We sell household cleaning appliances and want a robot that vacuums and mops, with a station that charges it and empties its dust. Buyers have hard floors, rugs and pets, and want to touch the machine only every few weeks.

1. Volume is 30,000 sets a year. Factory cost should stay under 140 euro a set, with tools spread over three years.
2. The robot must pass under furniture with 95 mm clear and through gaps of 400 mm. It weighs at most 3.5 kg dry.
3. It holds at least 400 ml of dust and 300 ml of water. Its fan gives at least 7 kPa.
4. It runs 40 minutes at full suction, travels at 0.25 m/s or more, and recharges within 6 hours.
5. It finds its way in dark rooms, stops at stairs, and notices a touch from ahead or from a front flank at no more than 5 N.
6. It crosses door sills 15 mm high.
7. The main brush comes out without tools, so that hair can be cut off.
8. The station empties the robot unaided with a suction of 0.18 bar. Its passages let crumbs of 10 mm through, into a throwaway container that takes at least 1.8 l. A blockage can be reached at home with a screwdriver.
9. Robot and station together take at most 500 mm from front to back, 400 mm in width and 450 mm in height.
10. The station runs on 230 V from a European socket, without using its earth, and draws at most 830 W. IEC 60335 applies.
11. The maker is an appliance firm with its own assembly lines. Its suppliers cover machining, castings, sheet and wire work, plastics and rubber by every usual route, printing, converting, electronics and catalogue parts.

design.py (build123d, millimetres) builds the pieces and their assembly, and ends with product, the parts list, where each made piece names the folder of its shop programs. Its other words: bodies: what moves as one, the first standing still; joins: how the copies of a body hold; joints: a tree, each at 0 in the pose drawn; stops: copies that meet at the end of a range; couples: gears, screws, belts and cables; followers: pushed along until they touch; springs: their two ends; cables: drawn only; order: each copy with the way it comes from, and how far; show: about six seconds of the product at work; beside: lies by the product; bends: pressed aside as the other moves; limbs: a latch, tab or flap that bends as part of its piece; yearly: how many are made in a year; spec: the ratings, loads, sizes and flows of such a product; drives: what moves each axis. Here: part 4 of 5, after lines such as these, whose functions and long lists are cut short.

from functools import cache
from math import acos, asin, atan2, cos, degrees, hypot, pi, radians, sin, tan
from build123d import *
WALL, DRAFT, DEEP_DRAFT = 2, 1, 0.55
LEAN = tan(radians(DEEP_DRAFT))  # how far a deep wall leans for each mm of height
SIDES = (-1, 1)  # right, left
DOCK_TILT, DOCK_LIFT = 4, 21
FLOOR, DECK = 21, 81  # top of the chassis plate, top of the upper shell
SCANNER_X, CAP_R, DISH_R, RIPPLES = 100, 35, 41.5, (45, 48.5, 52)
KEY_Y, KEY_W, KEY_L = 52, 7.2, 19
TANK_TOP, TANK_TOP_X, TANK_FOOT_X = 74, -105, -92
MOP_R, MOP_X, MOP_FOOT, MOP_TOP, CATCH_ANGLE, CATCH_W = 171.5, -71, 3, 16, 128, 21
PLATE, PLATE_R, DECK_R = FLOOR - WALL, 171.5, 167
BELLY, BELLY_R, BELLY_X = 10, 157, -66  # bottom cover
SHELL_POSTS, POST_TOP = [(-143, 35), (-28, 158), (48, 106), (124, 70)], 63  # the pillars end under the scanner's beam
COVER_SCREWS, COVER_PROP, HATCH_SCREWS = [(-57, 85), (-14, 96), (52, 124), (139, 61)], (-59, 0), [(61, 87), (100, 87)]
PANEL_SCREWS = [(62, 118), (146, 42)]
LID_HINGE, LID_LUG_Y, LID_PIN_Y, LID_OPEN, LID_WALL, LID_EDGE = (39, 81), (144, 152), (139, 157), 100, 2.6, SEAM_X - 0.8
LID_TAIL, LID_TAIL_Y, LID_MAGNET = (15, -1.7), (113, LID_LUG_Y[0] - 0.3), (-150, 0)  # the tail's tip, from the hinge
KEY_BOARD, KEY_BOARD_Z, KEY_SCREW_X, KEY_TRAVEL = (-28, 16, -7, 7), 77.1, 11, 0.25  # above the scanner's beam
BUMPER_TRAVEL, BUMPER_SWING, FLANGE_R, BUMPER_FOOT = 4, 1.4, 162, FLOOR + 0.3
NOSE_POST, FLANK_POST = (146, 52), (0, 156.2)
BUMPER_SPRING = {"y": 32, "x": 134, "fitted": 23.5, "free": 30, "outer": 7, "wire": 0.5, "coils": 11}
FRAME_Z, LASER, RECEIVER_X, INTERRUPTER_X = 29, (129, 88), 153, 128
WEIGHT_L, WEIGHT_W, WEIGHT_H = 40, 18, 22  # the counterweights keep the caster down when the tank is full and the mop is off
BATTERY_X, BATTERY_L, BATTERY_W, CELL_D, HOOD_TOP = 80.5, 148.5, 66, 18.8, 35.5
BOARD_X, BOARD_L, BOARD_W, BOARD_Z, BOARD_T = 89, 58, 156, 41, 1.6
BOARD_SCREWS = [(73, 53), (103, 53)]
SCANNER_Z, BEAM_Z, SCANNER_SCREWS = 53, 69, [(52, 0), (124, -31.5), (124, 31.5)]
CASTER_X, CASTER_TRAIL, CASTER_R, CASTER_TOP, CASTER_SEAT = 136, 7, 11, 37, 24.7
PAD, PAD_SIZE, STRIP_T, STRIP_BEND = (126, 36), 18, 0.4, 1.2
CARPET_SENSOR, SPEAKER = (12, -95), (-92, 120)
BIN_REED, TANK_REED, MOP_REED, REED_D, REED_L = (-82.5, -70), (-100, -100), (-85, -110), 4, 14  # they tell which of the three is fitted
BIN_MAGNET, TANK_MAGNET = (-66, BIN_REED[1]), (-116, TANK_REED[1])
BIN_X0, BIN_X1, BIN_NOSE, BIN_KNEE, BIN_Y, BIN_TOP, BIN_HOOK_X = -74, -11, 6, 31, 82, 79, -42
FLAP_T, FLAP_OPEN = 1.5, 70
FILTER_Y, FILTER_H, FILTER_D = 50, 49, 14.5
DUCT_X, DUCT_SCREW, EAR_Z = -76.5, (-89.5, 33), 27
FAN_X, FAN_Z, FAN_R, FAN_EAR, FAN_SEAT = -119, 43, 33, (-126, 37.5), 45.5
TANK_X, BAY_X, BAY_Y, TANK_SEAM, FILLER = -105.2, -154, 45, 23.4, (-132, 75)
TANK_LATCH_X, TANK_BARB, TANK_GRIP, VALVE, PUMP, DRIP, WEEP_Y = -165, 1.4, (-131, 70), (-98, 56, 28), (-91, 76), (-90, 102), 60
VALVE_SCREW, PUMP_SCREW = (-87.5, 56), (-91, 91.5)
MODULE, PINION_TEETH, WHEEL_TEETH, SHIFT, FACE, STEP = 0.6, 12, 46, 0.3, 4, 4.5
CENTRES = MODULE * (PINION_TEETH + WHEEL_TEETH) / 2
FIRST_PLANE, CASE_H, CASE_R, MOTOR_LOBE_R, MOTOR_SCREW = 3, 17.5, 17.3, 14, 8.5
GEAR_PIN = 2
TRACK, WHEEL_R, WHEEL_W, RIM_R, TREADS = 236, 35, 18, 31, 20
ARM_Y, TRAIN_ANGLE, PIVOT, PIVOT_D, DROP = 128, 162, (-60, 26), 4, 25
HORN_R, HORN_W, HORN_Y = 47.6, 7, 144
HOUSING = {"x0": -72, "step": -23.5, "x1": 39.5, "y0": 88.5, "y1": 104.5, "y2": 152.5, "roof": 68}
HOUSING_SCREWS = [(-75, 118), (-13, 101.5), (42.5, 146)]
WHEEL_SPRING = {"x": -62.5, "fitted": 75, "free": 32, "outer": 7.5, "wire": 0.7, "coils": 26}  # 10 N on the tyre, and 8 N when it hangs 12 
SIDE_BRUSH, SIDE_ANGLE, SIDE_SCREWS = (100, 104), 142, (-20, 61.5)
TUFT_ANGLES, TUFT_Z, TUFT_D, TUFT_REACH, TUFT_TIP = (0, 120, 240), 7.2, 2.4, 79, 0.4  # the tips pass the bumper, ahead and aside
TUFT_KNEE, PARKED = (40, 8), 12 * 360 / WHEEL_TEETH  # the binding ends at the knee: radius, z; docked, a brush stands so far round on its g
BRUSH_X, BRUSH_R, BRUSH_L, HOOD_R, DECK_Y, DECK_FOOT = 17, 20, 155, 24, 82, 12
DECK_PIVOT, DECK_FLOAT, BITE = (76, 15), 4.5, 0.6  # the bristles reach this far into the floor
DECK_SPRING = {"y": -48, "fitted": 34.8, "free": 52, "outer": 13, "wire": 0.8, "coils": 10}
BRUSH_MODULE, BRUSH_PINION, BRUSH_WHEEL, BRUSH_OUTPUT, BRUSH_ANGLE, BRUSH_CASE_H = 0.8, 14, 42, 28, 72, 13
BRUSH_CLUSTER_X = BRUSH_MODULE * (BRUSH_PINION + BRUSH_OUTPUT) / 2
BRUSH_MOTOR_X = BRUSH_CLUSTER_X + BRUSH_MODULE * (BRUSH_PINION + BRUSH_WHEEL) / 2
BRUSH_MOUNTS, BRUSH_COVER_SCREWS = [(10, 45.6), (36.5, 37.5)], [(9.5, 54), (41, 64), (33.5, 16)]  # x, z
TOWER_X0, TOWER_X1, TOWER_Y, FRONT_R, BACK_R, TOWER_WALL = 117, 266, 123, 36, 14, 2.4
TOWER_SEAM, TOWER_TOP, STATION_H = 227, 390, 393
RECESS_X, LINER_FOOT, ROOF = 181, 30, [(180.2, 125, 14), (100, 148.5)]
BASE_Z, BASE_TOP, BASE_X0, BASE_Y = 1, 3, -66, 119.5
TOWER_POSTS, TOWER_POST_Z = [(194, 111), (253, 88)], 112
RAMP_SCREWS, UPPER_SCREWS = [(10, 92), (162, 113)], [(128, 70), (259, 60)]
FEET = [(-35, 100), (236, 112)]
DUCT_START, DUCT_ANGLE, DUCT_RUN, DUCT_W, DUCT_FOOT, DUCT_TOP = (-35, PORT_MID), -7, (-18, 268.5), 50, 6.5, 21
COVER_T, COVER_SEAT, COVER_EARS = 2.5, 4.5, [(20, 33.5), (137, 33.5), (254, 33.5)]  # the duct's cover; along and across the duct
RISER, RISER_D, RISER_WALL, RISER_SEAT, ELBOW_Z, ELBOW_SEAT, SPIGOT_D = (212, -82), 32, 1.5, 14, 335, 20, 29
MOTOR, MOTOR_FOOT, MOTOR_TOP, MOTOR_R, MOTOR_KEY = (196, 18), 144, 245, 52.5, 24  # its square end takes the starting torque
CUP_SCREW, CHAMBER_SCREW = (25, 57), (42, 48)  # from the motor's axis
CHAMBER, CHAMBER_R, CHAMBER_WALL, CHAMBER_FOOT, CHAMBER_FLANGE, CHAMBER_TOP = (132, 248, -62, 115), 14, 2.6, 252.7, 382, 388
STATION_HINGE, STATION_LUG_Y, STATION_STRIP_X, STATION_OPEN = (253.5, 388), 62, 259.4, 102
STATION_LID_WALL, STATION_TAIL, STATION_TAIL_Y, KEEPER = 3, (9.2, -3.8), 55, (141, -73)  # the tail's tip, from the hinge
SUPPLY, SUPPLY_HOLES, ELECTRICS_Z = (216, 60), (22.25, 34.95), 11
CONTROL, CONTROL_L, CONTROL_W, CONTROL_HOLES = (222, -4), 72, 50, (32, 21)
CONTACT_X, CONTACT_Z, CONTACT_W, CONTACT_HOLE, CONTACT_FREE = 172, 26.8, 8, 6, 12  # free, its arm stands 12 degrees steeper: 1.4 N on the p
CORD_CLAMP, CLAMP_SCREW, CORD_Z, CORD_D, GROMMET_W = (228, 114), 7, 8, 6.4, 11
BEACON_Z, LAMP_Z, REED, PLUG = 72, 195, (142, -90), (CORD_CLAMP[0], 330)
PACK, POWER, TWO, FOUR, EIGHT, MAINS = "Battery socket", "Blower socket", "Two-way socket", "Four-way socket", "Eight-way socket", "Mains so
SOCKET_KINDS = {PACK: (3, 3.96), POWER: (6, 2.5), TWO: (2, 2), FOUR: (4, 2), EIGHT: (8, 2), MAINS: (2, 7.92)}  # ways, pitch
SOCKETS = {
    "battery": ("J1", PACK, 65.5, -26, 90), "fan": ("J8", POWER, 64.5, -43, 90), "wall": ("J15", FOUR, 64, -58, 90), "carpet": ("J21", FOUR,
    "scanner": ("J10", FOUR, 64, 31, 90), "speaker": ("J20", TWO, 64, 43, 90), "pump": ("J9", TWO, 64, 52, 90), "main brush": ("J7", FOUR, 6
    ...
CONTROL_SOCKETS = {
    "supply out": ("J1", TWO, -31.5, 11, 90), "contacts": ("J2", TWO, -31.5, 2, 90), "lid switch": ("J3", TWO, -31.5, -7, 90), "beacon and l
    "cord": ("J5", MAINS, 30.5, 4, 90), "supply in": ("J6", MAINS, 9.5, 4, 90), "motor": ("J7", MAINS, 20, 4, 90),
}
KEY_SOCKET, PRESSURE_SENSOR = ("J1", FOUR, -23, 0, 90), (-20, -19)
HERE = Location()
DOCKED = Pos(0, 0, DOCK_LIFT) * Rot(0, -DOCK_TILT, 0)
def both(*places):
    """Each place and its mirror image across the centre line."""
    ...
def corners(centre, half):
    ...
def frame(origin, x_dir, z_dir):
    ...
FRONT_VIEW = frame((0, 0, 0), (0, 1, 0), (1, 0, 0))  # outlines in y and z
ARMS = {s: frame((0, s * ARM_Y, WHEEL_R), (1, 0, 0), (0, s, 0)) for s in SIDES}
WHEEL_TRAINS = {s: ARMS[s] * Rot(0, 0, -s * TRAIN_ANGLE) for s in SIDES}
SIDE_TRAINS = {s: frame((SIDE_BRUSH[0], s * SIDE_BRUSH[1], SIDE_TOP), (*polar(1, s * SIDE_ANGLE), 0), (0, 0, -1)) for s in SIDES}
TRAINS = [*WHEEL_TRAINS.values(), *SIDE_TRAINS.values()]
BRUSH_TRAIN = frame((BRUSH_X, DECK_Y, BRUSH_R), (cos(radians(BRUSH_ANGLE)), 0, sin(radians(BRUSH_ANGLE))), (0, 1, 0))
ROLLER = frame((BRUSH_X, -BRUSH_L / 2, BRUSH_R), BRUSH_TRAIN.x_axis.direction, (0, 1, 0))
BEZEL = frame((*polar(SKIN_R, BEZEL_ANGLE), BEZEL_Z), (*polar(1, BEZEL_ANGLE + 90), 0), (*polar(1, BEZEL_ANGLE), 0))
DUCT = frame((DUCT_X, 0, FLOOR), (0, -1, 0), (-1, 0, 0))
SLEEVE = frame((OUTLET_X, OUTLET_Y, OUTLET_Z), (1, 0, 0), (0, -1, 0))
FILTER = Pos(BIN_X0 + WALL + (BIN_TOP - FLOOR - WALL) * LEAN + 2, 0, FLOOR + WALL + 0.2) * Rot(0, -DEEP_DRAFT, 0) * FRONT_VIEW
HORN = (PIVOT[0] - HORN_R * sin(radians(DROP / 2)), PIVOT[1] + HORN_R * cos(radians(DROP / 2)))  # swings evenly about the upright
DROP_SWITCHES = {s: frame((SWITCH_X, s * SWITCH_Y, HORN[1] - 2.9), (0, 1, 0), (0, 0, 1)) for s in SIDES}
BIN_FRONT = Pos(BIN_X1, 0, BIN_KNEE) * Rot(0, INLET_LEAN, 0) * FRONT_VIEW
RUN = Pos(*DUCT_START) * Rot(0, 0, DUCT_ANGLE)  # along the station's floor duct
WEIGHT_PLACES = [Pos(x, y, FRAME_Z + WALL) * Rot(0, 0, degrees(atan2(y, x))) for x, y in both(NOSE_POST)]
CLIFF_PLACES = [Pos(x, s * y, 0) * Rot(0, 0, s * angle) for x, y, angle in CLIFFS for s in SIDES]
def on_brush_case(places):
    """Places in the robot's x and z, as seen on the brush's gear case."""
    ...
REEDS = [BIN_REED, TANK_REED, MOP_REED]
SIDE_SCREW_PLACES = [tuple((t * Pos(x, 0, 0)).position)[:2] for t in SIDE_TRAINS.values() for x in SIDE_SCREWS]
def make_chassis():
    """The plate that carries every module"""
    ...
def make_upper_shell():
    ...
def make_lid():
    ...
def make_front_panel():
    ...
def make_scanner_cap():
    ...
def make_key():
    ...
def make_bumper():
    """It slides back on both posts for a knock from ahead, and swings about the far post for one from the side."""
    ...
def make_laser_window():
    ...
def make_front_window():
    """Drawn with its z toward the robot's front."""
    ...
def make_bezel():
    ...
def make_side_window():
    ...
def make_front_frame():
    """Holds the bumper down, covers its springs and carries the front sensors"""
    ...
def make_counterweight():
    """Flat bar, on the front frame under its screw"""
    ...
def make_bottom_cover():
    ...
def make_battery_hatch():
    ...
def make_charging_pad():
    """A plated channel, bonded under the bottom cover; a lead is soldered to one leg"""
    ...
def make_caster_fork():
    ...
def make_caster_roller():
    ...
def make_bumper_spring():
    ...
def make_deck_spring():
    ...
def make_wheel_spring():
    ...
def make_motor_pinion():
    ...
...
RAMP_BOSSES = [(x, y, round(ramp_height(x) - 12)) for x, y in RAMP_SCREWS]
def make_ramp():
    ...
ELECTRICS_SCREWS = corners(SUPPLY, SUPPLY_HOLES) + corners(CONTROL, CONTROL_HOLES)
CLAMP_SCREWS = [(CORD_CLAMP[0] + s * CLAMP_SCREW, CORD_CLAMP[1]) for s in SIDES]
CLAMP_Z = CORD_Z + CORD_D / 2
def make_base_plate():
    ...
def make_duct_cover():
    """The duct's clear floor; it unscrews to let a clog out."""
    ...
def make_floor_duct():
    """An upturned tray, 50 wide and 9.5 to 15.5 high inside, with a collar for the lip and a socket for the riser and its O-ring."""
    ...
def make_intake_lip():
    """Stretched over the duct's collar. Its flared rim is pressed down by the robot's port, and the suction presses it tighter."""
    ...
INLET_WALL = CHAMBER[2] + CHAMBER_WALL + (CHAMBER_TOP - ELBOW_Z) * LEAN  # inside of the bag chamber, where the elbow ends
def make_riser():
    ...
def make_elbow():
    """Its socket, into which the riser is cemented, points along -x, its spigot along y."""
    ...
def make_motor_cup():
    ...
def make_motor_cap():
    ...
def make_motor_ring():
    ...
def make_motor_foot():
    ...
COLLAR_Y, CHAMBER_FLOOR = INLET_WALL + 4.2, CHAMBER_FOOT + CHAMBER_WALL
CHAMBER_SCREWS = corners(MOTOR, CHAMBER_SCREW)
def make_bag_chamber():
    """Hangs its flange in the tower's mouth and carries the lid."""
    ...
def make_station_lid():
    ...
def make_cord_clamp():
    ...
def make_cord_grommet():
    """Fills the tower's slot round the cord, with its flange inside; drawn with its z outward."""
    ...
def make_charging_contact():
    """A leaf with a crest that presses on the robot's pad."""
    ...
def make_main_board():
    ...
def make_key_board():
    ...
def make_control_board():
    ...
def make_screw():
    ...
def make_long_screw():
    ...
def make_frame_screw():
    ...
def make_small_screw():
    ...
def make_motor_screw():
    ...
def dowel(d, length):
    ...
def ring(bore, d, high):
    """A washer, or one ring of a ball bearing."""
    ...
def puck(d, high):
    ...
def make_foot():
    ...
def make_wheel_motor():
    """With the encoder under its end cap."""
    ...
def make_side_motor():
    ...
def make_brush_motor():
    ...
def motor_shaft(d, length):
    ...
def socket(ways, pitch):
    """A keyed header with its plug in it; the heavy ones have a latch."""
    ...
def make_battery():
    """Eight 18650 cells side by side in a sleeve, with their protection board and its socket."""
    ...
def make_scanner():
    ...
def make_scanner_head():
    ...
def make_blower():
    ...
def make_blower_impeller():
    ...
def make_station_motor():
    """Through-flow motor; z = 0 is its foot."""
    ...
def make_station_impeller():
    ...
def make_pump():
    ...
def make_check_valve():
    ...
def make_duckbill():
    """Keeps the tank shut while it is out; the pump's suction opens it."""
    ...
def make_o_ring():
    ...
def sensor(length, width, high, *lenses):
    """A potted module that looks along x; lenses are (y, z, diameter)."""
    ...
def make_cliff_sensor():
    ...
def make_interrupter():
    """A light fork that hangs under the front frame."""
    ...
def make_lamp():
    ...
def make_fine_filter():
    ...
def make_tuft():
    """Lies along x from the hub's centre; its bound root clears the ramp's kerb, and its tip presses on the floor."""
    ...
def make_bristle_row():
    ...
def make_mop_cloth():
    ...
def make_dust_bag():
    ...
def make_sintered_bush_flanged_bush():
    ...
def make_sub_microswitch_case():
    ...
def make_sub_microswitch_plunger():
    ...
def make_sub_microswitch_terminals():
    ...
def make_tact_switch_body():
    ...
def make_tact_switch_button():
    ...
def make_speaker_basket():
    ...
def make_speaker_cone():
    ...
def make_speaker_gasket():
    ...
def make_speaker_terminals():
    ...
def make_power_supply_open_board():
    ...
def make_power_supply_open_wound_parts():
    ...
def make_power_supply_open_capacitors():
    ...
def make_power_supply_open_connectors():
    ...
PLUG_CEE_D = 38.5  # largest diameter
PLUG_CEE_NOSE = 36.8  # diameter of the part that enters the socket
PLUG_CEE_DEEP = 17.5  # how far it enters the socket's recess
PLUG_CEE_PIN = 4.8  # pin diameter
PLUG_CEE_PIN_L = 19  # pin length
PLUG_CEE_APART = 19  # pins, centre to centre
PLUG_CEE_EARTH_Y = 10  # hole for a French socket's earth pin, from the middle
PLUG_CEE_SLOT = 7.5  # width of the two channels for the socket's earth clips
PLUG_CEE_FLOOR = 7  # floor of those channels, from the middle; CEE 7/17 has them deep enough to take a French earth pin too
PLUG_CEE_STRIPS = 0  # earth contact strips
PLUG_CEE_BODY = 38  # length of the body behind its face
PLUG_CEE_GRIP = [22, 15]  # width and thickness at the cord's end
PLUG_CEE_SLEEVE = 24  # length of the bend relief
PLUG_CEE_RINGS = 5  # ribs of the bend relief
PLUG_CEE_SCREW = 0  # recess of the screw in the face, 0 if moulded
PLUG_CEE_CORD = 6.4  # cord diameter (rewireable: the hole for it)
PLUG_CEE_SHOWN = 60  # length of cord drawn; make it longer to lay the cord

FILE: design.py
def make_plug_cee_plug():
    top = PLUG_CEE_BODY + PLUG_CEE_SLEEVE
    with BuildPart() as plug:
        with BuildSketch():
            Circle(PLUG_CEE_NOSE / 2)
            with Locations((-PLUG_CEE_NOSE / 2, 0), (PLUG_CEE_NOSE / 2, 0)):
                Rectangle(5, 5.4, mode=Mode.SUBTRACT)  # grooves for the socket's guide ribs
            with Locations((0, PLUG_CEE_FLOOR + 10), (0, -PLUG_CEE_FLOOR - 10)):
                Rectangle(PLUG_CEE_SLOT, 20, mode=Mode.SUBTRACT)  # channels for its earth clips
        extrude(amount=PLUG_CEE_DEEP)
        with Locations((0, PLUG_CEE_EARTH_Y, 8)):
            Cylinder(2.6, 16, mode=Mode.SUBTRACT)  # takes a French socket's earth pin
        with Locations((0, 0, PLUG_CEE_DEEP + 2)):
            Cylinder(PLUG_CEE_D / 2, 4)
        with BuildSketch(Plane.XY.offset(PLUG_CEE_DEEP + 4)):
            Circle(PLUG_CEE_D / 2)
        with BuildSketch(Plane.XY.offset(PLUG_CEE_BODY)):
            RectangleRounded(*PLUG_CEE_GRIP, 6)
        loft()
        with Locations((0, 0, PLUG_CEE_BODY + PLUG_CEE_SLEEVE / 2)):
            Cylinder(PLUG_CEE_CORD / 2 + 1, PLUG_CEE_SLEEVE)
        for k in range(PLUG_CEE_RINGS):
            with Locations((0, 0, PLUG_CEE_BODY + (k + 0.5) * PLUG_CEE_SLEEVE / PLUG_CEE_RINGS)):
                Cylinder(PLUG_CEE_CORD / 2 + 3 - 0.3 * k, 0.6 * PLUG_CEE_SLEEVE / PLUG_CEE_RINGS)
        with Locations((0, 0, top - 6)):
            Cylinder(PLUG_CEE_CORD / 2, 12, mode=Mode.SUBTRACT)
        if PLUG_CEE_SHOWN:
            with Locations((0, 0, top - 12)):
                Cylinder(PLUG_CEE_CORD / 2, PLUG_CEE_SHOWN + 12, align=(Align.CENTER, Align.CENTER, Align.MIN))
        if PLUG_CEE_SCREW:
            with Locations((0, 0, 1.5)):
                Cylinder(PLUG_CEE_SCREW / 2, 3, mode=Mode.SUBTRACT)
            with Locations((0, 0, 2.2)):
                Cylinder(PLUG_CEE_SCREW / 2 - 0.5, 2)
            with Locations((0, 0, 1.5)):
                Box(PLUG_CEE_SCREW - 1, 1, 0.8, mode=Mode.SUBTRACT)
    return plug.part


def make_plug_cee_contacts():
    with BuildPart() as contacts:
        with Locations((-PLUG_CEE_APART / 2, 0, -PLUG_CEE_PIN_L / 2), (PLUG_CEE_APART / 2, 0, -PLUG_CEE_PIN_L / 2)):
            Cylinder(PLUG_CEE_PIN / 2, PLUG_CEE_PIN_L)
        fillet(contacts.edges().group_by(Axis.Z)[0], PLUG_CEE_PIN * 0.35)
        for side in (-1, 1)[:PLUG_CEE_STRIPS]:  # earth strips, in the channels
            with Locations((0, side * (PLUG_CEE_FLOOR + 0.4), PLUG_CEE_DEEP / 2 + 0.5)):
                Box(5, 0.8, PLUG_CEE_DEEP - 1)
    return contacts.part


# ======== Assembly

FLIP = Rot(180, 0, 0)
MOTOR_X = 3 * CENTRES

HUBS = {s: Pos(SIDE_BRUSH[0], s * SIDE_BRUSH[1], 0) * Rot(0, 0, s * (SIDE_ANGLE + PARKED - 225)) for s in SIDES}
KEYS = {s: Pos(SCANNER_X, s * KEY_Y, 0) for s in SIDES}
ALONG_Y = {s: Rot(-90 * s, 0, 0) for s in SIDES}
BACK_WALL = Pos(TOWER_X1 + FOOT_GROW - TOWER_WALL + BASE_Z * LEAN, 0, 0) * Rot(0, -DEEP_DRAFT, 0) * FRONT_VIEW
PLUGGED, SUPPLIED = Pos(*PLUG, PLUG_CEE_D / 2) * ALONG_Y[-1], Pos(*SUPPLY, ELECTRICS_Z) * Rot(0, 0, -90)
VOICE = DOCKED * Pos(*SPEAKER, DECK - WALL) * Rot(0, 0, 45)


def down(places, z, at=DOCKED):
    """Screws driven downward, with their heads on z."""
    return [at * Pos(x, y, z) for x, y in places]


def up(places, z, at=DOCKED):
    return [place * FLIP for place in down(places, z, at)]


SCREWS = {
    "Shell screw": up(both(*SHELL_POSTS), POST_TOP - WALL),
    "Housing screw": up(both(*HOUSING_SCREWS), PLATE),
    "Blower screw": down(both(FAN_EAR), FAN_SEAT + 3),
    "Scanner screw": down(SCANNER_SCREWS, SCANNER_Z + WALL),
    "Caster screw": down([(CASTER_X, 0)], CASTER_TOP + 1),
    "Ramp screw": [place for x, y, z in RAMP_BOSSES for place in up(both((x, y)), z - WALL, HERE)],
    "Contact screw": up(both((CONTACT_X - CONTACT_HOLE, PAD[1])), CONTACT_Z, HERE),
    "Electrics screw": down(ELECTRICS_SCREWS, ELECTRICS_Z + BOARD_T, HERE),
    "Clamp screw": down(CLAMP_SCREWS, CLAMP_Z + 2.5, HERE),
    "Tower screw": up(both(*TOWER_POSTS), TOWER_POST_Z - WALL, HERE),
    "Upper tower screw": down(both(*UPPER_SCREWS), TOWER_SEAM + TOWER_WALL, HERE),
    "Chamber screw": down(CHAMBER_SCREWS, CHAMBER_FLOOR, HERE),
}
LONG_SCREWS = {
    "Side drive screw": up(SIDE_SCREW_PLACES, PLATE),
    "Cap screw": down(corners(MOTOR, CUP_SCREW), TOWER_SEAM + 2 * WALL, HERE),
}
FRAME_SCREWS = down(both(NOSE_POST), FRAME_Z + WALL + WEIGHT_H)
SMALL_SCREWS = {
    "Arm screw": [place for s in SIDES for place in down([(x, s * y) for x, y in ARM_BOSSES], CASE_H + WALL, DOCKED * ARMS[s])],
    "Duct screw": down(both(DUCT_SCREW), EAR_Z + WALL),
    "Pump screw": down([VALVE_SCREW, PUMP_SCREW], EAR_Z + WALL),
    "Duct cover screw": up(both(*COVER_EARS), BASE_Z + 1.8, RUN),
    "Board screw": down(both(*BOARD_SCREWS), BOARD_Z + BOARD_T),
    "Panel screw": up(both(*PANEL_SCREWS), DECK - WALL - 4),
    "Key board screw": up(corners((SCANNER_X, 0), (KEY_SCREW_X, KEY_Y)), KEY_BOARD_Z - BOARD_T),
    "Cover screw": up(both(*COVER_SCREWS), BELLY + WALL),
    "Hatch screw": up(both(*HATCH_SCREWS), BELLY + WALL),
    "Hub screw": up(both(SIDE_BRUSH), 6.3),
    "Brush case screw": down(on_brush_case(BRUSH_MOUNTS), WALL, DOCKED * BRUSH_TRAIN),
    "Brush cover screw": down(on_brush_case(BRUSH_COVER_SCREWS), BRUSH_CASE_H + WALL, DOCKED * BRUSH_TRAIN),
}
# The motors' screws go in with thread-locking compound
MOTOR_SCREWS = [place for t in TRAINS for place in down(both((MOTOR_X, MOTOR_SCREW)), WALL, DOCKED * t)] + down(both((BRUSH_MOTOR_X, 8)), WALL, DOCKED * BRUSH_TRAIN)
# Each board's face and its sockets
BOARDS = {
    "Main board-1": (DOCKED * Pos(0, 0, BOARD_Z + BOARD_T), SOCKETS.values()),
    "Control board-1": (Pos(*CONTROL, ELECTRICS_Z + BOARD_T), CONTROL_SOCKETS.values()),
    **{f"Key board-{n}": (DOCKED * key * Pos(0, 0, KEY_BOARD_Z - BOARD_T) * FLIP, [KEY_SOCKET]) for n, key in enumerate(KEYS.values(), 1)},
}


def sockets(kind):
    """The board and the place of each socket of a kind."""
    return [(board, face * Pos(x, y, 0) * Rot(0, 0, turn)) for board, (face, rows) in BOARDS.items() for _, its_kind, x, y, turn in rows if its_kind == kind]


def socket_copies(kind):
    return [place * socket(*SOCKET_KINDS[kind]) for _, place in sockets(kind)]


def copies(part, places, at=DOCKED):
    return [at * place * part for place in places]


if __name__ == "__main__":
    screw, long_screw, small_screw, pin_16 = make_screw(), make_long_screw(), make_small_screw(), dowel(GEAR_PIN, 16)
    inner_ring, outer_ring, motor_at, brush_motor_at = ring(8, 10.6, 5), ring(10.8, 16, 5), Pos(MOTOR_X, 0, 0), DOCKED * BRUSH_TRAIN * Pos(BRUSH_MOTOR_X, 0, 0)
    brush_bearings, wheels = [BRUSH_TRAIN * Pos(0, 0, -2.5), ROLLER], [arm * Pos(0, 0, TRACK / 2 - ARM_Y) for arm in ARMS.values()]
    assembly = Compound(children=[
        # Station
        make_base_plate(),  # Base plate-1
        *copies(make_foot(), [Pos(*p, BASE_Z) for p in both(*FEET)], HERE),  # Foot
        make_floor_duct(),  # Floor duct-1
        RUN * make_duct_cover(),  # Duct cover-1
        RUN * Pos(0, 0, BASE_Z + COVER_T) * make_duct_gasket(),  # Duct gasket-1
        DOCKED * make_intake_lip(),  # Intake lip-1
        SUPPLIED * make_power_supply_open_board(),  # Power supply-1
        SUPPLIED * make_power_supply_open_wound_parts(),  # Supply transformer-1
        SUPPLIED * make_power_supply_open_capacitors(),  # Supply capacitors-1
        SUPPLIED * make_power_supply_open_connectors(),  # Supply connectors-1
        Pos(*CONTROL, ELECTRICS_Z) * make_control_board(),  # Control board-1
        Pos(*CORD_CLAMP, CLAMP_Z) * Rot(0, 0, 90) * make_cord_clamp(),  # Cord clamp-1
        frame((CORD_CLAMP[0], FOOT_Y - TOWER_WALL - 0.15, CORD_Z), (-1, 0, 0), (0, 1, 0)) * make_cord_grommet(),  # Cord grommet-1
        PLUGGED * make_plug_cee_plug(),  # Mains plug-1
        PLUGGED * make_plug_cee_contacts(),  # Plug pins-1
        make_ramp(),  # Ramp-1
        *copies(make_charging_contact(), [Pos(*p, CONTACT_Z) * Rot(0, 0, 180) for p in both((CONTACT_X, PAD[1]))], HERE),  # Charging contact
        make_lower_tower(),  # Lower tower-1
        make_nose_liner(),  # Nose liner-1
        LINER_FACE * Pos(6.25, 0, BEACON_Z - LINER_FOOT - 6) * Rot(0, 0, 180) * sensor(8, 40, 12, (-12, 6, 5), (0, 6, 5), (12, 6, 5)),  # Beacon-1
        Pos(TOWER_X0 + TOWER_WALL - (TOWER_SEAM - LAMP_Z - 3.2) * LEAN, 0, LAMP_Z) * Rot(0, -90, 0) * make_lamp(),  # Lamp-1
        BACK_WALL * Pos(0, 0, -5) * make_exhaust_filter(),  # Exhaust filter-1
        Pos(*RISER, DUCT_TOP) * make_riser(),  # Riser-1
        Pos(*MOTOR, 0) * make_motor_cup(),  # Motor cup-1
        Pos(*MOTOR, MOTOR_FOOT) * make_motor_foot(),  # Motor foot-1
        Pos(*MOTOR, MOTOR_FOOT) * make_station_motor(),  # Station motor-1
        Pos(*MOTOR, MOTOR_FOOT) * make_station_impeller(),  # Station impeller-1
        Pos(*MOTOR, MOTOR_TOP) * make_motor_ring(),  # Motor ring-1
        Pos(*MOTOR, 0) * make_motor_cap(),  # Motor cap-1
        Pos(*MOTOR, CHAMBER_FOOT - 4) * make_chamber_seal(),  # Chamber seal-1
        make_upper_tower(),  # Upper tower-1
        make_bag_chamber(),  # Bag chamber-1
        Pos(*RISER, ELBOW_Z) * Rot(0, -90, 0) * make_elbow(),  # Elbow-1
        Pos(*RISER, DUCT_TOP + RISER_SEAT - 2) * make_o_ring(),  # Riser seal-1
        Pos(RISER[0], INLET_WALL, ELBOW_Z) * Rot(DEEP_DRAFT, 0, 0) * ALONG_Y[1] * make_bag_seal(),  # Bag seal-1
        Pos(*KEEPER, CHAMBER_FLANGE) * ring(5.3, 10, 1),  # Keeper-1
        Pos(*REED, CHAMBER_FLANGE - 19) * puck(6, 19),  # Lid switch-1
        Pos(*MOTOR, CHAMBER_FLOOR) * make_motor_filter(),  # Motor filter-1
        make_dust_bag(),  # Dust bag-1
        make_station_lid(),  # Station lid-1
        Pos(0, 0, STATION_H - STATION_LID_WALL - 3) * make_lid_gasket(),  # Lid gasket-1
        Pos(*REED, CHAMBER_FLANGE + 2) * puck(6, 2),  # Magnet-1
        Pos(*KEEPER, CHAMBER_FLANGE + 1.05) * puck(10, 3),  # Catch magnet-1
        *copies(pin_16, [Pos(STATION_HINGE[0], s * (STATION_LUG_Y - 8), STATION_HINGE[1]) * ALONG_Y[s] for s in SIDES], HERE),  # Station hinge pin
        # Robot body
        DOCKED * make_chassis(),  # Chassis-1
        DOCKED * make_upper_shell(),  # Upper shell-1
        DOCKED * make_lid(),  # Lid-1
        *copies(dowel(2, LID_PIN_Y[1] - LID_PIN_Y[0]), [Pos(LID_HINGE[0], s * LID_PIN_Y[0], LID_HINGE[1]) * ALONG_Y[s] for s in SIDES]),  # Lid pin
        *copies(puck(6, 2), [Pos(*LID_MAGNET, z) for z in (DECK - 2, DECK + 0.1)]),  # Lid magnet
        DOCKED * make_front_panel(),  # Front panel-1
        DOCKED * Pos(SCANNER_X, 0, 0) * make_scanner_cap(),  # Scanner cap-1
        *copies(make_key(), KEYS.values()),  # Key
        *copies(Pos(0, 0, KEY_BOARD_Z - BOARD_T) * make_key_board(), KEYS.values()),  # Key board
        *copies(Pos(0, 0, KEY_BOARD_Z) * make_tact_switch_body(), KEYS.values()),  # Key switch
        *copies(Pos(0, 0, KEY_BOARD_Z) * make_tact_switch_button(), KEYS.values()),  # Switch button
        VOICE * make_speaker_basket(),  # Speaker-1
        VOICE * make_speaker_cone(),  # Speaker cone-1
        VOICE * make_speaker_gasket(),  # Speaker gasket-1
        VOICE * make_speaker_terminals(),  # Speaker terminals-1
        DOCKED * make_bumper(),  # Bumper-1
        DOCKED * make_laser_window(),  # Laser window-1
        DOCKED * FRONT_VIEW * make_front_window(),  # Front window-1
        DOCKED * BEZEL * make_bezel(),  # Bezel-1
        DOCKED * BEZEL * make_side_window(),  # Side window-1
        DOCKED * BEZEL * frame((0, -10, -4.2), (0, 0, 1), (0, 1, 0)) * sensor(4, 14, 14, (-2.5, 7, 3), (2.5, 7, 3)),  # Wall sensor-1
        *copies(make_bumper_spring(), [Pos(*p, FLOOR + 3.6) * Rot(0, 90, 0) for p in both((BUMPER_SPRING["x"], BUMPER_SPRING["y"]))]),  # Bumper spring
        DOCKED * make_front_frame(),  # Front frame-1
        *copies(make_counterweight(), WEIGHT_PLACES),  # Counterweight
        *copies(make_interrupter(), [Pos(*p, FRAME_Z) for p in both((INTERRUPTER_X, NOSE_POST[1]))]),  # Interrupter
        *copies(sensor(14, 12, 21, (0, 14, 6)), [Pos(*p, FRAME_Z + WALL) for p in both(LASER)]),  # Line laser
        DOCKED * Pos(RECEIVER_X, 0, FRAME_Z + WALL) * sensor(10, 18, 21, (0, 14, 7), (-6, 7, 4), (6, 7, 4)),  # Receiver-1
        DOCKED * Pos(0, 0, BOARD_Z) * make_main_board(),  # Main board-1
        *socket_copies(PACK),  # Battery socket
        *socket_copies(POWER),  # Blower socket
        *socket_copies(TWO),  # Two-way socket
        *socket_copies(FOUR),  # Four-way socket
        *socket_copies(EIGHT),  # Eight-way socket
        *socket_copies(MAINS),  # Mains socket
        DOCKED * Pos(SCANNER_X, 0, SCANNER_Z) * make_scanner(),  # Scanner-1
        DOCKED * Pos(SCANNER_X, 0, SCANNER_Z) * make_scanner_head(),  # Scanner head-1
        DOCKED * make_bottom_cover(),  # Bottom cover-1
        *copies(Pos(0, 0, BELLY) * make_cliff_sensor(), CLIFF_PLACES),  # Cliff sensor
        DOCKED * Pos(*CARPET_SENSOR, BELLY) * puck(12, 7.5),  # Carpet sensor-1
        *copies(puck(REED_D, REED_L), [Pos(*p, FLOOR) for p in REEDS]),  # Presence switch
        *copies(puck(10, 3), [Pos(*p, FLOOR + 0.1) for p in (BIN_MAGNET, TANK_MAGNET)]),  # Presence magnet
        DOCKED * Pos(*MOP_REED, PLATE - 2.4) * puck(6, 2),  # Mop magnet-1
        *copies(make_charging_pad(), [Pos(*p, BELLY - STRIP_T) for p in both(PAD)]),  # Charging pad
        DOCKED * Pos(BATTERY_X, 0, BELLY + WALL) * make_battery(),  # Battery-1
        DOCKED * Pos(BATTERY_X, 0, HOOD_TOP - WALL - 4) * make_battery_pad(),  # Battery pad-1
        DOCKED * make_battery_hatch(),  # Battery hatch-1
        DOCKED * Pos(CASTER_X, 0, 0) * make_caster_fork(),  # Caster fork-1
        DOCKED * Pos(CASTER_X - CASTER_TRAIL, 0, CASTER_R) * ALONG_Y[1] * make_caster_roller(),  # Caster roller-1
        DOCKED * Pos(CASTER_X - CASTER_TRAIL, -9, CASTER_R) * ALONG_Y[1] * dowel(2, 18),  # Caster pin-1
        DOCKED * Pos(CASTER_X, 0, CASTER_TOP + 0.2) * ring(4.3, 9, 0.8),  # Caster washer-1
        # Gear trains: right and left wheel, right and left side brush
        *copies(motor_at * make_wheel_motor(), WHEEL_TRAINS.values()),  # Wheel motor
        *copies(motor_at * motor_shaft(2, 7.2), WHEEL_TRAINS.values()),  # Wheel motor shaft
        *copies(motor_at * make_side_motor(), SIDE_TRAINS.values()),  # Side motor
        *copies(motor_at * motor_shaft(2, 7.2), SIDE_TRAINS.values()),  # Side motor shaft
        *copies(Pos(MOTOR_X, 0, FIRST_PLANE - 0.5) * make_motor_pinion(), TRAINS),  # Motor pinion
        *copies(make_cluster_gear(), [t * Pos((2 - k) * CENTRES, 0, FIRST_PLANE + k * STEP) for t in TRAINS for k in (0, 1)]),  # Cluster gear
        *copies(pin_16, [t * Pos((2 - k) * CENTRES, 0, 1 + k) for t in TRAINS for k in (0, 1)] + [t * Pos(0, 0, 2) for t in SIDE_TRAINS.values()]),  # Gear pin
        # Wheel modules
        DOCKED * make_right_wheel_housing(),  # Right wheel housing-1
        DOCKED * make_left_wheel_housing(),  # Left wheel housing-1
        DOCKED * ARMS[-1] * make_right_wheel_case(),  # Right wheel case-1
        DOCKED * ARMS[1] * make_left_wheel_case(),  # Left wheel case-1
        DOCKED * ARMS[-1] * make_right_wheel_cover(),  # Right wheel cover-1
        DOCKED * ARMS[1] * make_left_wheel_cover(),  # Left wheel cover-1
        *copies(Pos(0, 0, -6) * FLIP * make_sintered_bush_flanged_bush(), ARMS.values()),  # Bush
        *copies(make_wheel(), wheels),  # Wheel
        *copies(make_tyre(), wheels),  # Tyre
        *copies(Pos(0, 0, -WHEEL_W / 2) * make_wheel_axle(), wheels),  # Wheel axle
        *copies(Pos(0, 0, OUTPUT_PLANE) * make_axle_gear(), WHEEL_TRAINS.values()),  # Axle gear
        *copies(dowel(PIVOT_D, 65), [Pos(PIVOT[0], s * (HOUSING["y0"] - 0.5), PIVOT[1]) * ALONG_Y[s] for s in SIDES]),  # Pivot pin
        *copies(make_wheel_spring(), [Pos(*p, HORN[1]) * Rot(0, 90, 0) for p in both((WHEEL_SPRING["x"], HORN_Y))]),  # Wheel spring
        *copies(make_sub_microswitch_case(), DROP_SWITCHES.values()),  # Drop switch
        *copies(make_sub_microswitch_plunger(), DROP_SWITCHES.values()),  # Drop plunger
        *copies(make_sub_microswitch_terminals(), DROP_SWITCHES.values()),  # Drop terminals
        # Side brushes
        *copies(make_side_case(), SIDE_TRAINS.values()),  # Side case
        *copies(make_side_cover(), SIDE_TRAINS.values()),  # Side cover
        *copies(make_side_output_gear(), [train * Rot(0, 0, -s * PARKED) for s, train in SIDE_TRAINS.items()]),  # Side output gear
        *copies(make_side_brush_hub(), HUBS.values()),  # Side brush hub
        *copies(make_tuft(), [hub * Rot(0, 0, angle) for hub in HUBS.values() for angle in TUFT_ANGLES]),  # Tuft
        # Main brush
        DOCKED * make_brush_deck(),  # Brush deck-1
        DOCKED * make_brush_guard(),  # Brush guard-1
        DOCKED * Pos(BRUSH_X, DECK_SPRING["y"], DECK_SEAT) * make_deck_spring(),  # Deck spring-1
        DOCKED * make_guard_blade(),  # Guard blade-1
        DOCKED * BRUSH_TRAIN * make_brush_case(),  # Brush case-1
        DOCKED * BRUSH_TRAIN * make_brush_cover(),  # Brush cover-1
        brush_motor_at * make_brush_motor(),  # Brush motor-1
        brush_motor_at * motor_shaft(2.3, 12),  # Brush motor shaft-1
        brush_motor_at * Pos(0, 0, 7.5) * make_brush_pinion(),  # Brush pinion-1
        DOCKED * BRUSH_TRAIN * Pos(BRUSH_CLUSTER_X, 0, 0) * dowel(3, 14),  # Brush gear pin-1
        DOCKED * BRUSH_TRAIN * Pos(BRUSH_CLUSTER_X, 0, 12.3) * FLIP * make_brush_cluster_gear(),  # Brush cluster gear-1
        DOCKED * BRUSH_TRAIN * Pos(0, 0, 7.8) * FLIP * make_brush_drive_gear(),  # Brush drive gear-1
        *copies(inner_ring, brush_bearings),  # Inner ring
        *copies(outer_ring, brush_bearings),  # Outer ring
        DOCKED * ROLLER * make_roller_core(),  # Roller core-1
        DOCKED * ROLLER * make_roller_vanes(),  # Roller vanes-1
        *copies(make_bristle_row(), [ROLLER * Rot(0, 0, 120 * k) for k in range(3)]),  # Bristle row
        DOCKED * Pos(BRUSH_X, -DECK_Y, BRUSH_R) * ALONG_Y[1] * make_roller_cap(),  # Roller cap-1
        # Air path
        DOCKED * make_bin(),  # Bin-1
        DOCKED * make_bin_lid(),  # Bin lid-1
        DOCKED * BIN_FRONT * make_inlet_gasket(),  # Inlet gasket-1
        DOCKED * BIN_FRONT * Pos(0, 0, -WALL - 0.5) * make_inlet_flap(),  # Inlet flap-1
        DOCKED * Pos(0, 0, BIN_TOP - 3) * make_bin_gasket(),  # Bin gasket-1
        DOCKED * Pos(0, 0, FLOOR - FLAP_T) * make_emptying_flap(),  # Emptying flap-1
        DOCKED * Pos(0, 0, FLOOR - FLAP_T - 1) * make_flap_plate(),  # Flap plate-1
        DOCKED * FILTER * Pos(0, 0, -3) * make_filter_gasket(),  # Filter gasket-1
        DOCKED * FILTER * make_filter_frame(),  # Filter frame-1
        DOCKED * FILTER * Pos(0, 0, FILTER_D - 1.8) * make_filter_mesh(),  # Filter mesh-1
        DOCKED * FILTER * Pos(0, 0, FILTER_D - 4.8) * make_foam_filter(),  # Foam filter-1
        DOCKED * FILTER * make_fine_filter(),  # Fine filter-1
        DOCKED * DUCT * make_fan_duct(),  # Fan duct-1
        DOCKED * DUCT * Pos(0, 0, -4) * make_fan_gasket(),  # Fan gasket-1
        DOCKED * Pos(FAN_X, 0, FAN_Z - 4) * make_blower_seal(),  # Blower seal-1
        DOCKED * Pos(FAN_X, 0, FAN_Z) * make_blower(),  # Blower-1
        DOCKED * Pos(FAN_X, 0, FAN_Z) * make_blower_impeller(),  # Blower impeller-1
        DOCKED * SLEEVE * make_exhaust_sleeve(),  # Exhaust sleeve-1
        # Water
        DOCKED * make_tank(),  # Tank-1
        DOCKED * make_tank_floor(),  # Tank floor-1
        DOCKED * Pos(*FILLER, TANK_TOP - 2.6) * make_filler_plug(),  # Filler plug-1
        DOCKED * Pos(TANK_X - WALL - (VALVE[2] - TANK_SEAM) * LEAN, *VALVE[1:]) * Rot(0, -DEEP_DRAFT, 0) * FRONT_VIEW * make_duckbill(),  # Duckbill-1
        DOCKED * Pos(*VALVE[:2], FLOOR) * make_check_valve(),  # Check valve-1
        DOCKED * Pos(*PUMP, FLOOR) * make_pump(),  # Pump-1
        DOCKED * make_mop_holder(),  # Mop holder-1
        DOCKED * CATCHES[-1] * make_right_mop_catch(),  # Right mop catch-1
        DOCKED * CATCHES[1] * make_left_mop_catch(),  # Left mop catch-1
        DOCKED * make_mop_cloth(),  # Mop cloth-1
        # Screws
        *copies(screw, SCREWS["Shell screw"], HERE),  # Shell screw
        *copies(screw, SCREWS["Housing screw"], HERE),  # Housing screw
        *copies(long_screw, LONG_SCREWS["Side drive screw"], HERE),  # Side drive screw
        *copies(screw, SCREWS["Blower screw"], HERE),  # Blower screw
        *copies(screw, SCREWS["Scanner screw"], HERE),  # Scanner screw
        *copies(make_frame_screw(), FRAME_SCREWS, HERE),  # Frame screw
        *copies(screw, SCREWS["Caster screw"], HERE),  # Caster screw
        *copies(screw, SCREWS["Ramp screw"], HERE),  # Ramp screw
        *copies(screw, SCREWS["Contact screw"], HERE),  # Contact screw
        *copies(screw, SCREWS["Electrics screw"], HERE),  # Electrics screw
        *copies(screw, SCREWS["Clamp screw"], HERE),  # Clamp screw
        *copies(screw, SCREWS["Tower screw"], HERE),  # Tower screw
        *copies(long_screw, LONG_SCREWS["Cap screw"], HERE),  # Cap screw
        *copies(screw, SCREWS["Upper tower screw"], HERE),  # Upper tower screw
        *copies(screw, SCREWS["Chamber screw"], HERE),  # Chamber screw
        *copies(small_screw, SMALL_SCREWS["Arm screw"], HERE),  # Arm screw
        *copies(small_screw, SMALL_SCREWS["Duct screw"], HERE),  # Duct screw
        *copies(small_screw, SMALL_SCREWS["Pump screw"], HERE),  # Pump screw
        *copies(small_screw, SMALL_SCREWS["Duct cover screw"], HERE),  # Duct cover screw
        *copies(small_screw, SMALL_SCREWS["Board screw"], HERE),  # Board screw
        *copies(small_screw, SMALL_SCREWS["Panel screw"], HERE),  # Panel screw
        *copies(small_screw, SMALL_SCREWS["Key board screw"], HERE),  # Key board screw
        *copies(small_screw, SMALL_SCREWS["Cover screw"], HERE),  # Cover screw
        *copies(small_screw, SMALL_SCREWS["Hatch screw"], HERE),  # Hatch screw
        *copies(small_screw, SMALL_SCREWS["Hub screw"], HERE),  # Hub screw
        *copies(small_screw, SMALL_SCREWS["Brush case screw"], HERE),  # Brush case screw
        *copies(small_screw, SMALL_SCREWS["Brush cover screw"], HERE),  # Brush cover screw
        *copies(make_motor_screw(), MOTOR_SCREWS, HERE),  # Motor screw
    ])


# ======== Product

def at(x, y, z, place=HERE):
    """A point of the robot, or of one of its units, as docked."""
    return [round(v, 3) for v in (DOCKED * place * Pos(x, y, z)).position]


def way(x, y, z, place=HERE):
    return [round(v, 5) for v in (DOCKED * place * Pos(x, y, z)).position - (DOCKED * place).position]


def some(name, *numbers):
    return [f"{name}-{n}" for n in numbers]


def ones(*names):
    return [f"{name}-1" for name in names]


def twos(*names):
    return [copy for name in names for copy in some(name, 1, 2)]


def every(*names):
    """All the screws of these names."""
    return [copy for name in names for copy in some(name, *range(1, len({**SCREWS, **LONG_SCREWS, **SMALL_SCREWS}[name]) + 1))]


def sockets_on(*boards):
    return [f"{kind}-{n}" for kind in SOCKET_KINDS for n, (board, _) in enumerate(sockets(kind), 1) if board in boards]


def made(material, finish, *names, **words):
    return {name: {"folder": name.lower().replace(" ", "_"), "material": material, "finish": finish, **words} for name in names}


def unit(title, material, finish, grams, **words):
    return {"bought": title, "material": material, "finish": finish, "grams": grams, **words}


def tapped(y):
    return [{"male": False, "d": 2.5, "pitch": 0.45, "from": [0, s * y, 0], "to": [0, s * y, -5]} for s in SIDES]


def put(what, direction=None, travel=30, **words):
    return {"put": what if isinstance(what, list) else [what], **({"from": direction, "travel": travel} if direction else {}), **words}


def group(name, *steps):
    return {"group": name, "steps": list(steps)}


def hinge(name, on, moves, point, axis, **words):
    return {"name": name, "type": "hinge", "on": on, "moves": moves, "at": point, "axis": axis, **words}


def slide(name, on, moves, point, axis, travel, **words):
    return {"name": name, "type": "slide", "on": on, "moves": moves, "at": point, "axis": axis, "range": [0, travel], **words}


BLACK, SATIN, CHARCOAL, SMOKED, NATURAL = "#1c1c1e plastic", "#3a3a3c plastic", "#232325 plastic", "#08080c plastic", "white plastic"
WHEEL_MOTOR = "brushed DC motor 370, 12 V, 5600 rpm, 1.2 A stall, knurled shaft, with Hall encoder"
SIDE_MOTOR = "brushed DC motor 320, 12 V, 8500 rpm, 0.7 A stall, knurled shaft"
BRUSH_MOTOR = "small brushed DC motor 385, 12 V, 9500 rpm, knurled shaft"
BLOWER = "brushless blower motor 14.4 V 65 W, 8 kPa, with driver and speed pulses"
STATION_MOTOR = "vacuum fan motor 230 V 800 W, double insulated, with thermal cut-out and square end bracket"
SCANNER = "360 degree laser scanner 5 V 0.3 A, 12 m, class 1, with motor"
DROP_SWITCH, KEY_SWITCH = "long-stroke subminiature microswitch 12.8 x 6.5 x 5.8, 3 mm travel, trips at 0.8, 0.1 A 30 V, PCB", "tactile switch 6 x 6 x 5, surface mount, 1.6 N"
LOUDSPEAKER, POWER_SUPPLY = "small loudspeaker 28 x 5, 8 ohm, 0.5 W", "open frame power supply 230 V to 24 V, 1.25 A, 30 W"
MAINS_PLUG = "European mains plug CEE 7/17, 10 A, 2 m cord 2 x 0.75 mm2"
SPEAKER_PARTS = ones("Speaker", "Speaker cone", "Speaker gasket", "Speaker terminals")

PIECES = {
    **made("ABS", BLACK, "Chassis", "Upper shell", "Bumper", "Front frame", "Bottom cover", "Battery hatch", "Right wheel housing", "Left wheel housing", "Right wheel case", "Left wheel case",
           "Wheel", "Side case", "Brush deck", "Brush guard", "Brush case", "Brush cover", "Roller core", "Filter frame", "Fan duct"),
    **made("ABS", BLACK, "Mop holder", set=True),
    **made("ABS", SATIN, "Lid", "Front panel", "Scanner cap", "Key", "Tank", "Tank floor"),
    **made("ABS", "#8a8a8e plastic", "Bezel"),
    **made("ABS", "clear", "Bin", "Bin lid"),
    **made("PC", SMOKED, "Laser window", "Front window", "Side window"),
    **made("acetal (POM)", NATURAL, "Motor pinion", "Cluster gear", "Axle gear", "Side output gear", "Brush pinion", "Brush cluster gear", "Brush drive gear"),
    **made("acetal (POM)", BLACK, "Right wheel cover", "Left wheel cover", "Side cover", "Caster fork", "Roller cap", "Right mop catch", "Left mop catch"),
    **made("PA6", BLACK, "Caster roller", "Side brush hub"),
    **made("PC", "clear", "Duct cover"),
    **made("TPE", "black rubber", "Tyre", "Guard blade"),
    **made("rubber EPDM", "black rubber", "Roller vanes", "Motor ring", "Motor foot", "Cord grommet"),
    **made("silicone", "black rubber", "Exhaust sleeve", "Filler plug", "Intake lip"),
    **{name: piece for name, (material, *_) in DIE_CUT.items() for piece in made(material, BLACK if material == "PC" else "black rubber", name).values()},
    **made("cold-heading steel C10C", "zinc steel", "Wheel axle"),
    **made("mild steel S235", "zinc steel", "Counterweight"),
    **made("spring steel", "steel", "Wheel spring", "Bumper spring", "Deck spring"),
    **made("phosphor bronze", "nickel", "Charging pad"),
    **made("phosphor bronze", "nickel", "Charging contact", flexible=True),
    **made("FR4", "green", "Main board", "Key board", "Control board"),
    **made("ABS V0", CHARCOAL, "Lower tower", "Upper tower", "Base plate", "Cord clamp"),
    **made("ABS", CHARCOAL, "Ramp", "Floor duct", "Bag chamber", "Elbow"),
    **made("ABS", SATIN, "Station lid"),
    **made("PC V0", SMOKED, "Nose liner"),
    **made("PP V0", BLACK, "Motor cup", "Motor cap"),
    **made("PVC", "grey plastic", "Riser"),
    **{name: {"bought": "TAPPING 2.9x9.5"} for name in SCREWS},
    **{name: {"bought": "TAPPING 2.9x13"} for name in LONG_SCREWS},
    **{name: {"bought": "TAPPING 2.2x6.5"} for name in SMALL_SCREWS},
    **{name: {"bought": title} for name, title in {
        "Frame screw": "TAPPING 2.9x32", "Motor screw": "ISO7045 M2.5x5", "Gear pin": "ISO2338 2x16", "Pivot pin": "ISO2338 4x65", "Brush gear pin": "ISO2338 3x14", "Riser seal": "ORING 32x2", "Keeper": "ISO7089 M5",
        "Caster washer": "ISO7089 M4", "Inner ring": "BEARING 688", "Outer ring": "BEARING 688", "Magnet": "MAGNET 6x2",
        "Lid magnet": "MAGNET 6x2", "Mop magnet": "MAGNET 6x2", "Catch magnet": "MAGNET 10x3", "Presence magnet": "MAGNET 10x3", "Foot": "FOOT 16x1"}.items()},
    "Caster pin": unit("knurled pin 2 x 18, straight knurl at one end", "stainless steel", "steel", 0.44),
    "Lid pin": unit("knurled pin 2 x 18, straight knurl in the middle", "stainless steel", "steel", 0.44),
    "Station hinge pin": unit("knurled pin 2 x 16, straight knurl in the middle", "stainless steel", "steel", 0.4),
    "Duckbill": unit("flanged silicone duckbill 3.3 x 6, opens at 1.5 kPa", "silicone", "red rubber", 0.04),
    **{kind: unit(f"keyed board socket with plug, {ways} ways, {pitch} mm pitch, { {2: 2, 2.5: 3}.get(pitch, 10)} A a way", "pa66", NATURAL, 0.15 * ways) for kind, (ways, pitch) in SOCKET_KINDS.items()},
    "Bush": unit("flanged sintered bush 4 x 8 x 8, flange 12 x 2", "sintered bronze", "bronze", 2.8),
    "Wheel motor": unit(WHEEL_MOTOR, "steel", "zinc steel", 56, threads=tapped(MOTOR_SCREW)),
    "Wheel motor shaft": unit(WHEEL_MOTOR, "steel", "steel", 0.3),
    "Side motor": unit(SIDE_MOTOR, "steel", "zinc steel", 27, threads=tapped(MOTOR_SCREW)),
    "Side motor shaft": unit(SIDE_MOTOR, "steel", "steel", 0.3),
    "Brush motor": unit(BRUSH_MOTOR, "steel", "zinc steel", 75.2, threads=tapped(8)),
    "Brush motor shaft": unit(BRUSH_MOTOR, "steel", "steel", 0.5),
    "Blower": unit(BLOWER, "pbt", BLACK, 130),
    "Blower impeller": unit(BLOWER, "pbt", BLACK, 15),
    "Scanner": unit(SCANNER, "abs", BLACK, 85),
    "Scanner head": unit(SCANNER, "abs", BLACK, 45),
    "Battery": unit("lithium-ion battery 14.4 V 5200 mAh, 4S2P 18650, with protection board, thermistor and keyed socket", "cells in a sleeve", "blue plastic", 400),
    "Pump": unit("diaphragm water pump 5 V 0.2 A, 20 ml/min", "pp", NATURAL, 24),
    "Check valve": unit("check valve with sealed 6 mm tank socket", "pp", NATURAL, 2),
    "Line laser": unit("infrared line laser module 3.3 V 50 mA, class 1", "pc", BLACK, 6),
    "Receiver": unit("infrared line and docking receiver 3.3 V 40 mA", "pc", BLACK, 5),
    "Wall sensor": unit("time-of-flight sensor 3.3 V 20 mA", "pc", BLACK, 1),
    "Cliff sensor": unit("infrared cliff sensor 3.3 V 20 mA", "pc", SMOKED, 1.5),
    "Carpet sensor": unit("ultrasonic carpet sensor 3.3 V 10 mA", "aluminium", "aluminium", 2),
    "Interrupter": unit("slotted photo interrupter 3.3 V 10 mA", "pc", BLACK, 0.5),
    "Drop switch": unit(DROP_SWITCH, "pbt", BLACK, 0.5),
    "Drop terminals": unit(DROP_SWITCH, "brass", "silver-plated", 0.07),
    "Drop plunger": unit(DROP_SWITCH, "pbt", "red plastic", 0.01),
    "Key switch": unit(KEY_SWITCH, "pa6", BLACK, 0.25),
    "Switch button": unit(KEY_SWITCH, "pom", "grey plastic", 0.03),
    "Speaker": unit(LOUDSPEAKER, "zinc steel", "zinc steel", 5.2),
    "Speaker cone": unit(LOUDSPEAKER, "polyester film", "black", 0.16, flexible=True),
    "Speaker gasket": unit(LOUDSPEAKER, "grey board", "grey", 0.08),
    "Speaker terminals": unit(LOUDSPEAKER, "epoxy board with solder pads", "green", 0.03),
    "Fine filter": unit("pleated H13 filter pack 97 x 46 x 10", "paper", "white", 7),
    "Tuft": unit("bound tuft of 0.2 mm nylon bristles, 73 long", "nylon bristles", "black", 0.45, flexible=True),
    "Bristle row": unit("nylon bristle strip with a dovetailed back, 9 high, 150 long", "nylon bristles", "grey", 1.2, flexible=True),
    "Mop cloth": unit("microfibre mop cloth with its self-adhesive hook tape", "fabric", "grey", 18),
    "Station motor": unit(STATION_MOTOR, "steel", "zinc steel", 700),
    "Station impeller": unit(STATION_MOTOR, "steel", "aluminium", 260),
    "Power supply": unit(POWER_SUPPLY, "circuit board", "green circuit board", 13.5),
    "Supply transformer": unit(POWER_SUPPLY, "ferrite and copper wire", "yellow tape", 37.5),
    "Supply capacitors": unit(POWER_SUPPLY, "aluminium, sleeved", "black sleeve", 15),
    "Supply connectors": unit(POWER_SUPPLY, "nylon", "white nylon", 2),
    "Mains plug": unit(MAINS_PLUG, "pvc", BLACK, 139.2),
    "Plug pins": unit(MAINS_PLUG, "brass, nickel plated", "nickel", 5.8),
    "Dust bag": unit("nonwoven dust bag 2.5 l with collar", "fabric", "white", 22),
    "Beacon": unit("infrared docking beacon 5 V 20 mA, pulsed", "pc", BLACK, 4),
    "Lamp": unit("panel indicator LED 5 mm, 2 V 10 mA", "pc", SMOKED, 0.4),
    "Presence switch": unit("reed switch 4 x 14, 24 V 0.1 A, normally open", "pbt", BLACK, 0.4),
    "Lid switch": unit("reed switch 6 x 19, 24 V 0.5 A, normally open", "pbt", BLACK, 1),
}

ABOVE, BELOW, AHEAD, BEHIND, LEFT, RIGHT = (way(*v) for v in ((0, 0, 1), (0, 0, -1), (1, 0, 0), (-1, 0, 0), (0, 1, 0), (0, -1, 0)))
UP, DOWN = [0, 0, 1], [0, 0, -1]
LEAVING, LEAVE, SWEEP = [-1, 0, -0.028], 335, 30  # down the ramp to the floor; the stretch that it then cleans
RATIO = WHEEL_TEETH / PINION_TEETH

bodies = {
    "station": ones("Base plate"),
    "station lid": ones("Station lid", "Lid gasket", "Magnet", "Catch magnet"),
    "station fan": ones("Station impeller"),
    "robot": ones("Chassis", "Upper shell", "Front panel", "Scanner cap", "Front frame", "Receiver", "Main board", "Scanner", "Bottom cover", "Carpet sensor", "Battery", "Battery pad",
                  "Battery hatch", "Right wheel housing", "Left wheel housing", "Fan duct", "Fan gasket", "Blower seal", "Blower", "Exhaust sleeve", "Check valve", "Pump",
                  "Mop holder", "Right mop catch", "Left mop catch", "Mop cloth", "Tank", "Tank floor", "Filler plug", "Duckbill", "Lid magnet", "Mop magnet", "Deck spring")
             + twos("Lid pin", "Key board", "Key switch", "Bumper spring", "Interrupter", "Line laser", "Charging pad", "Side motor", "Pivot pin", "Wheel spring", "Drop switch",
                    "Drop terminals", "Side case", "Side cover", "Counterweight", "Frame screw")
             + SPEAKER_PARTS + some("Cliff sensor", 1, 2, 3, 4) + some("Presence switch", 1, 2, 3) + ["Presence magnet-2"] + some("Gear pin", *range(5, 11)) + some("Motor screw", 5, 6, 7, 8)
             + every("Shell screw", "Housing screw", "Side drive screw", "Blower screw", "Scanner screw", "Duct screw", "Pump screw", "Board screw", "Panel screw",
                     "Key board screw", "Cover screw", "Hatch screw")
             + sockets_on("Main board-1", *twos("Key board")),
    "lid": ["Lid-1", "Lid magnet-2"],
    "bin": ones("Bin", "Bin lid", "Bin gasket", "Inlet gasket", "Inlet flap", "Emptying flap", "Flap plate", "Filter frame", "Filter mesh", "Foam filter", "Fine filter", "Filter gasket", "Presence magnet"),
    "bumper": ones("Bumper", "Laser window", "Front window", "Bezel", "Side window", "Wall sensor"),
    "scanner head": ones("Scanner head"),
    "impeller": ones("Blower impeller"),
    "caster fork": ones("Caster fork", "Caster pin", "Caster washer", "Caster screw"),
    "caster roller": ones("Caster roller"),
    "deck": ones("Brush deck", "Brush guard", "Guard blade", "Brush case", "Brush cover", "Brush motor", "Brush gear pin", "Roller cap", "Outer ring")
            + ["Inner ring-2"] + some("Motor screw", 9, 10) + every("Brush case screw", "Brush cover screw"),
    "roller": ones("Roller core", "Roller vanes", "Brush drive gear", "Inner ring") + ["Outer ring-2"] + some("Bristle row", 1, 2, 3),
    "brush cluster": ones("Brush cluster gear"),
    "brush rotor": ones("Brush motor shaft", "Brush pinion"),
}
joints = [
    hinge("station lid", "station", "station lid", [STATION_HINGE[0], 0, STATION_HINGE[1]], [0, 1, 0], range=[0, STATION_OPEN], holds_by="hand"),
    hinge("station fan", "station", "station fan", [*MOTOR, MOTOR_TOP], UP),
    {"name": "travel", "type": "turn-slide", "on": "station", "moves": "robot", "at": at(5.5 - MOP_R, 0, 0), "axis": LEAVING, "about": [0, 1, 0],
     "range": {"slide": [0, LEAVE], "turn": [0, DOCK_TILT]}, "lifts_off": True, "comes_out": True},
    hinge("lid", "robot", "lid", at(LID_HINGE[0], 0, LID_HINGE[1]), LEFT, range=[0, LID_OPEN], holds_by="hand", after={"travel.slide": LEAVE}),
    slide("bin", "robot", "bin", at(BIN_HOOK_X, 0, BIN_TOP), ABOVE, 70, comes_out=True, lifts_off=True, after={"travel.slide": LEAVE, "lid": LID_OPEN}),
    # The bumper floats on its two posts; it swings furthest when it is half way back, and each flag trips its interrupter after 1.2 mm
    {"name": "bumper", "type": "turn-slide", "on": "robot", "moves": "bumper", "at": at(NOSE_POST[0], 0, FRAME_Z), "axis": BEHIND, "about": ABOVE,
     "range": {"slide": [0, BUMPER_TRAVEL], "turn": [-BUMPER_SWING, BUMPER_SWING]}, "after": {"bumper.slide": BUMPER_TRAVEL / 2}},
    hinge("scanner", "robot", "scanner head", at(SCANNER_X, 0, SCANNER_Z), ABOVE),
    hinge("blower", "robot", "impeller", at(FAN_X, 0, FAN_Z), ABOVE),
    hinge("caster swivel", "robot", "caster fork", at(CASTER_X, 0, CASTER_SEAT), ABOVE, after={"travel.slide": LEAVE}),
    hinge("caster roller", "caster fork", "caster roller", at(CASTER_X - CASTER_TRAIL, 0, CASTER_R), LEFT),
    hinge("deck", "robot", "deck", at(DECK_PIVOT[0], 0, DECK_PIVOT[1]), LEFT, range=[0, DECK_FLOAT]),
    hinge("main brush", "deck", "roller", at(0, 0, 0, BRUSH_TRAIN), LEFT, after={"travel.slide": LEAVE}),
    hinge("brush cluster", "deck", "brush cluster", at(BRUSH_CLUSTER_X, 0, 0, BRUSH_TRAIN), LEFT),
    hinge("brush rotor", "deck", "brush rotor", at(BRUSH_MOTOR_X, 0, 0, BRUSH_TRAIN), LEFT),
]
couples = [
    {"follows": "brush cluster", "drive": "main brush", "ratio": -BRUSH_OUTPUT / BRUSH_PINION, "between": ones("Brush cluster gear", "Brush drive gear")},
    {"follows": "brush rotor", "drive": "brush cluster", "ratio": -BRUSH_WHEEL / BRUSH_PINION, "between": ones("Brush pinion", "Brush cluster gear")},
]
drives = [
    {"joint": "main brush", "by": ones("Brush motor", "Brush motor shaft"), "rated": 0.042, "peak": 0.1, "speed": 7800},
    {"joint": "scanner", "by": ones("Scanner", "Scanner head"), "rated": 0.003, "peak": 0.008, "speed": 2160},
    {"joint": "blower", "by": ones("Blower", "Blower impeller"), "rated": 0.015, "peak": 0.025, "speed": 180000},
    {"joint": "station fan", "by": ones("Station motor", "Station impeller"), "rated": 0.15, "peak": 0.4, "speed": 192000},
]
stops = [
    {"joint": "station lid", "at": 0, "between": ones("Station lid", "Bag chamber")},
    {"joint": "station lid", "at": STATION_OPEN, "between": ones("Station lid", "Bag chamber")},
    {"joint": "lid", "at": 0, "between": ones("Lid", "Upper shell")},
    {"joint": "lid", "at": LID_OPEN, "between": ones("Lid", "Upper shell")},
    *[{"joint": "bumper.slide", "at": end, "between": ones("Bumper", "Chassis")} for end in (0, BUMPER_TRAVEL)],
    {"joint": "deck", "at": 0, "between": ones("Brush deck", "Bottom cover")},
    {"joint": "deck", "at": DECK_FLOAT, "between": ones("Brush deck", "Chassis")},
]
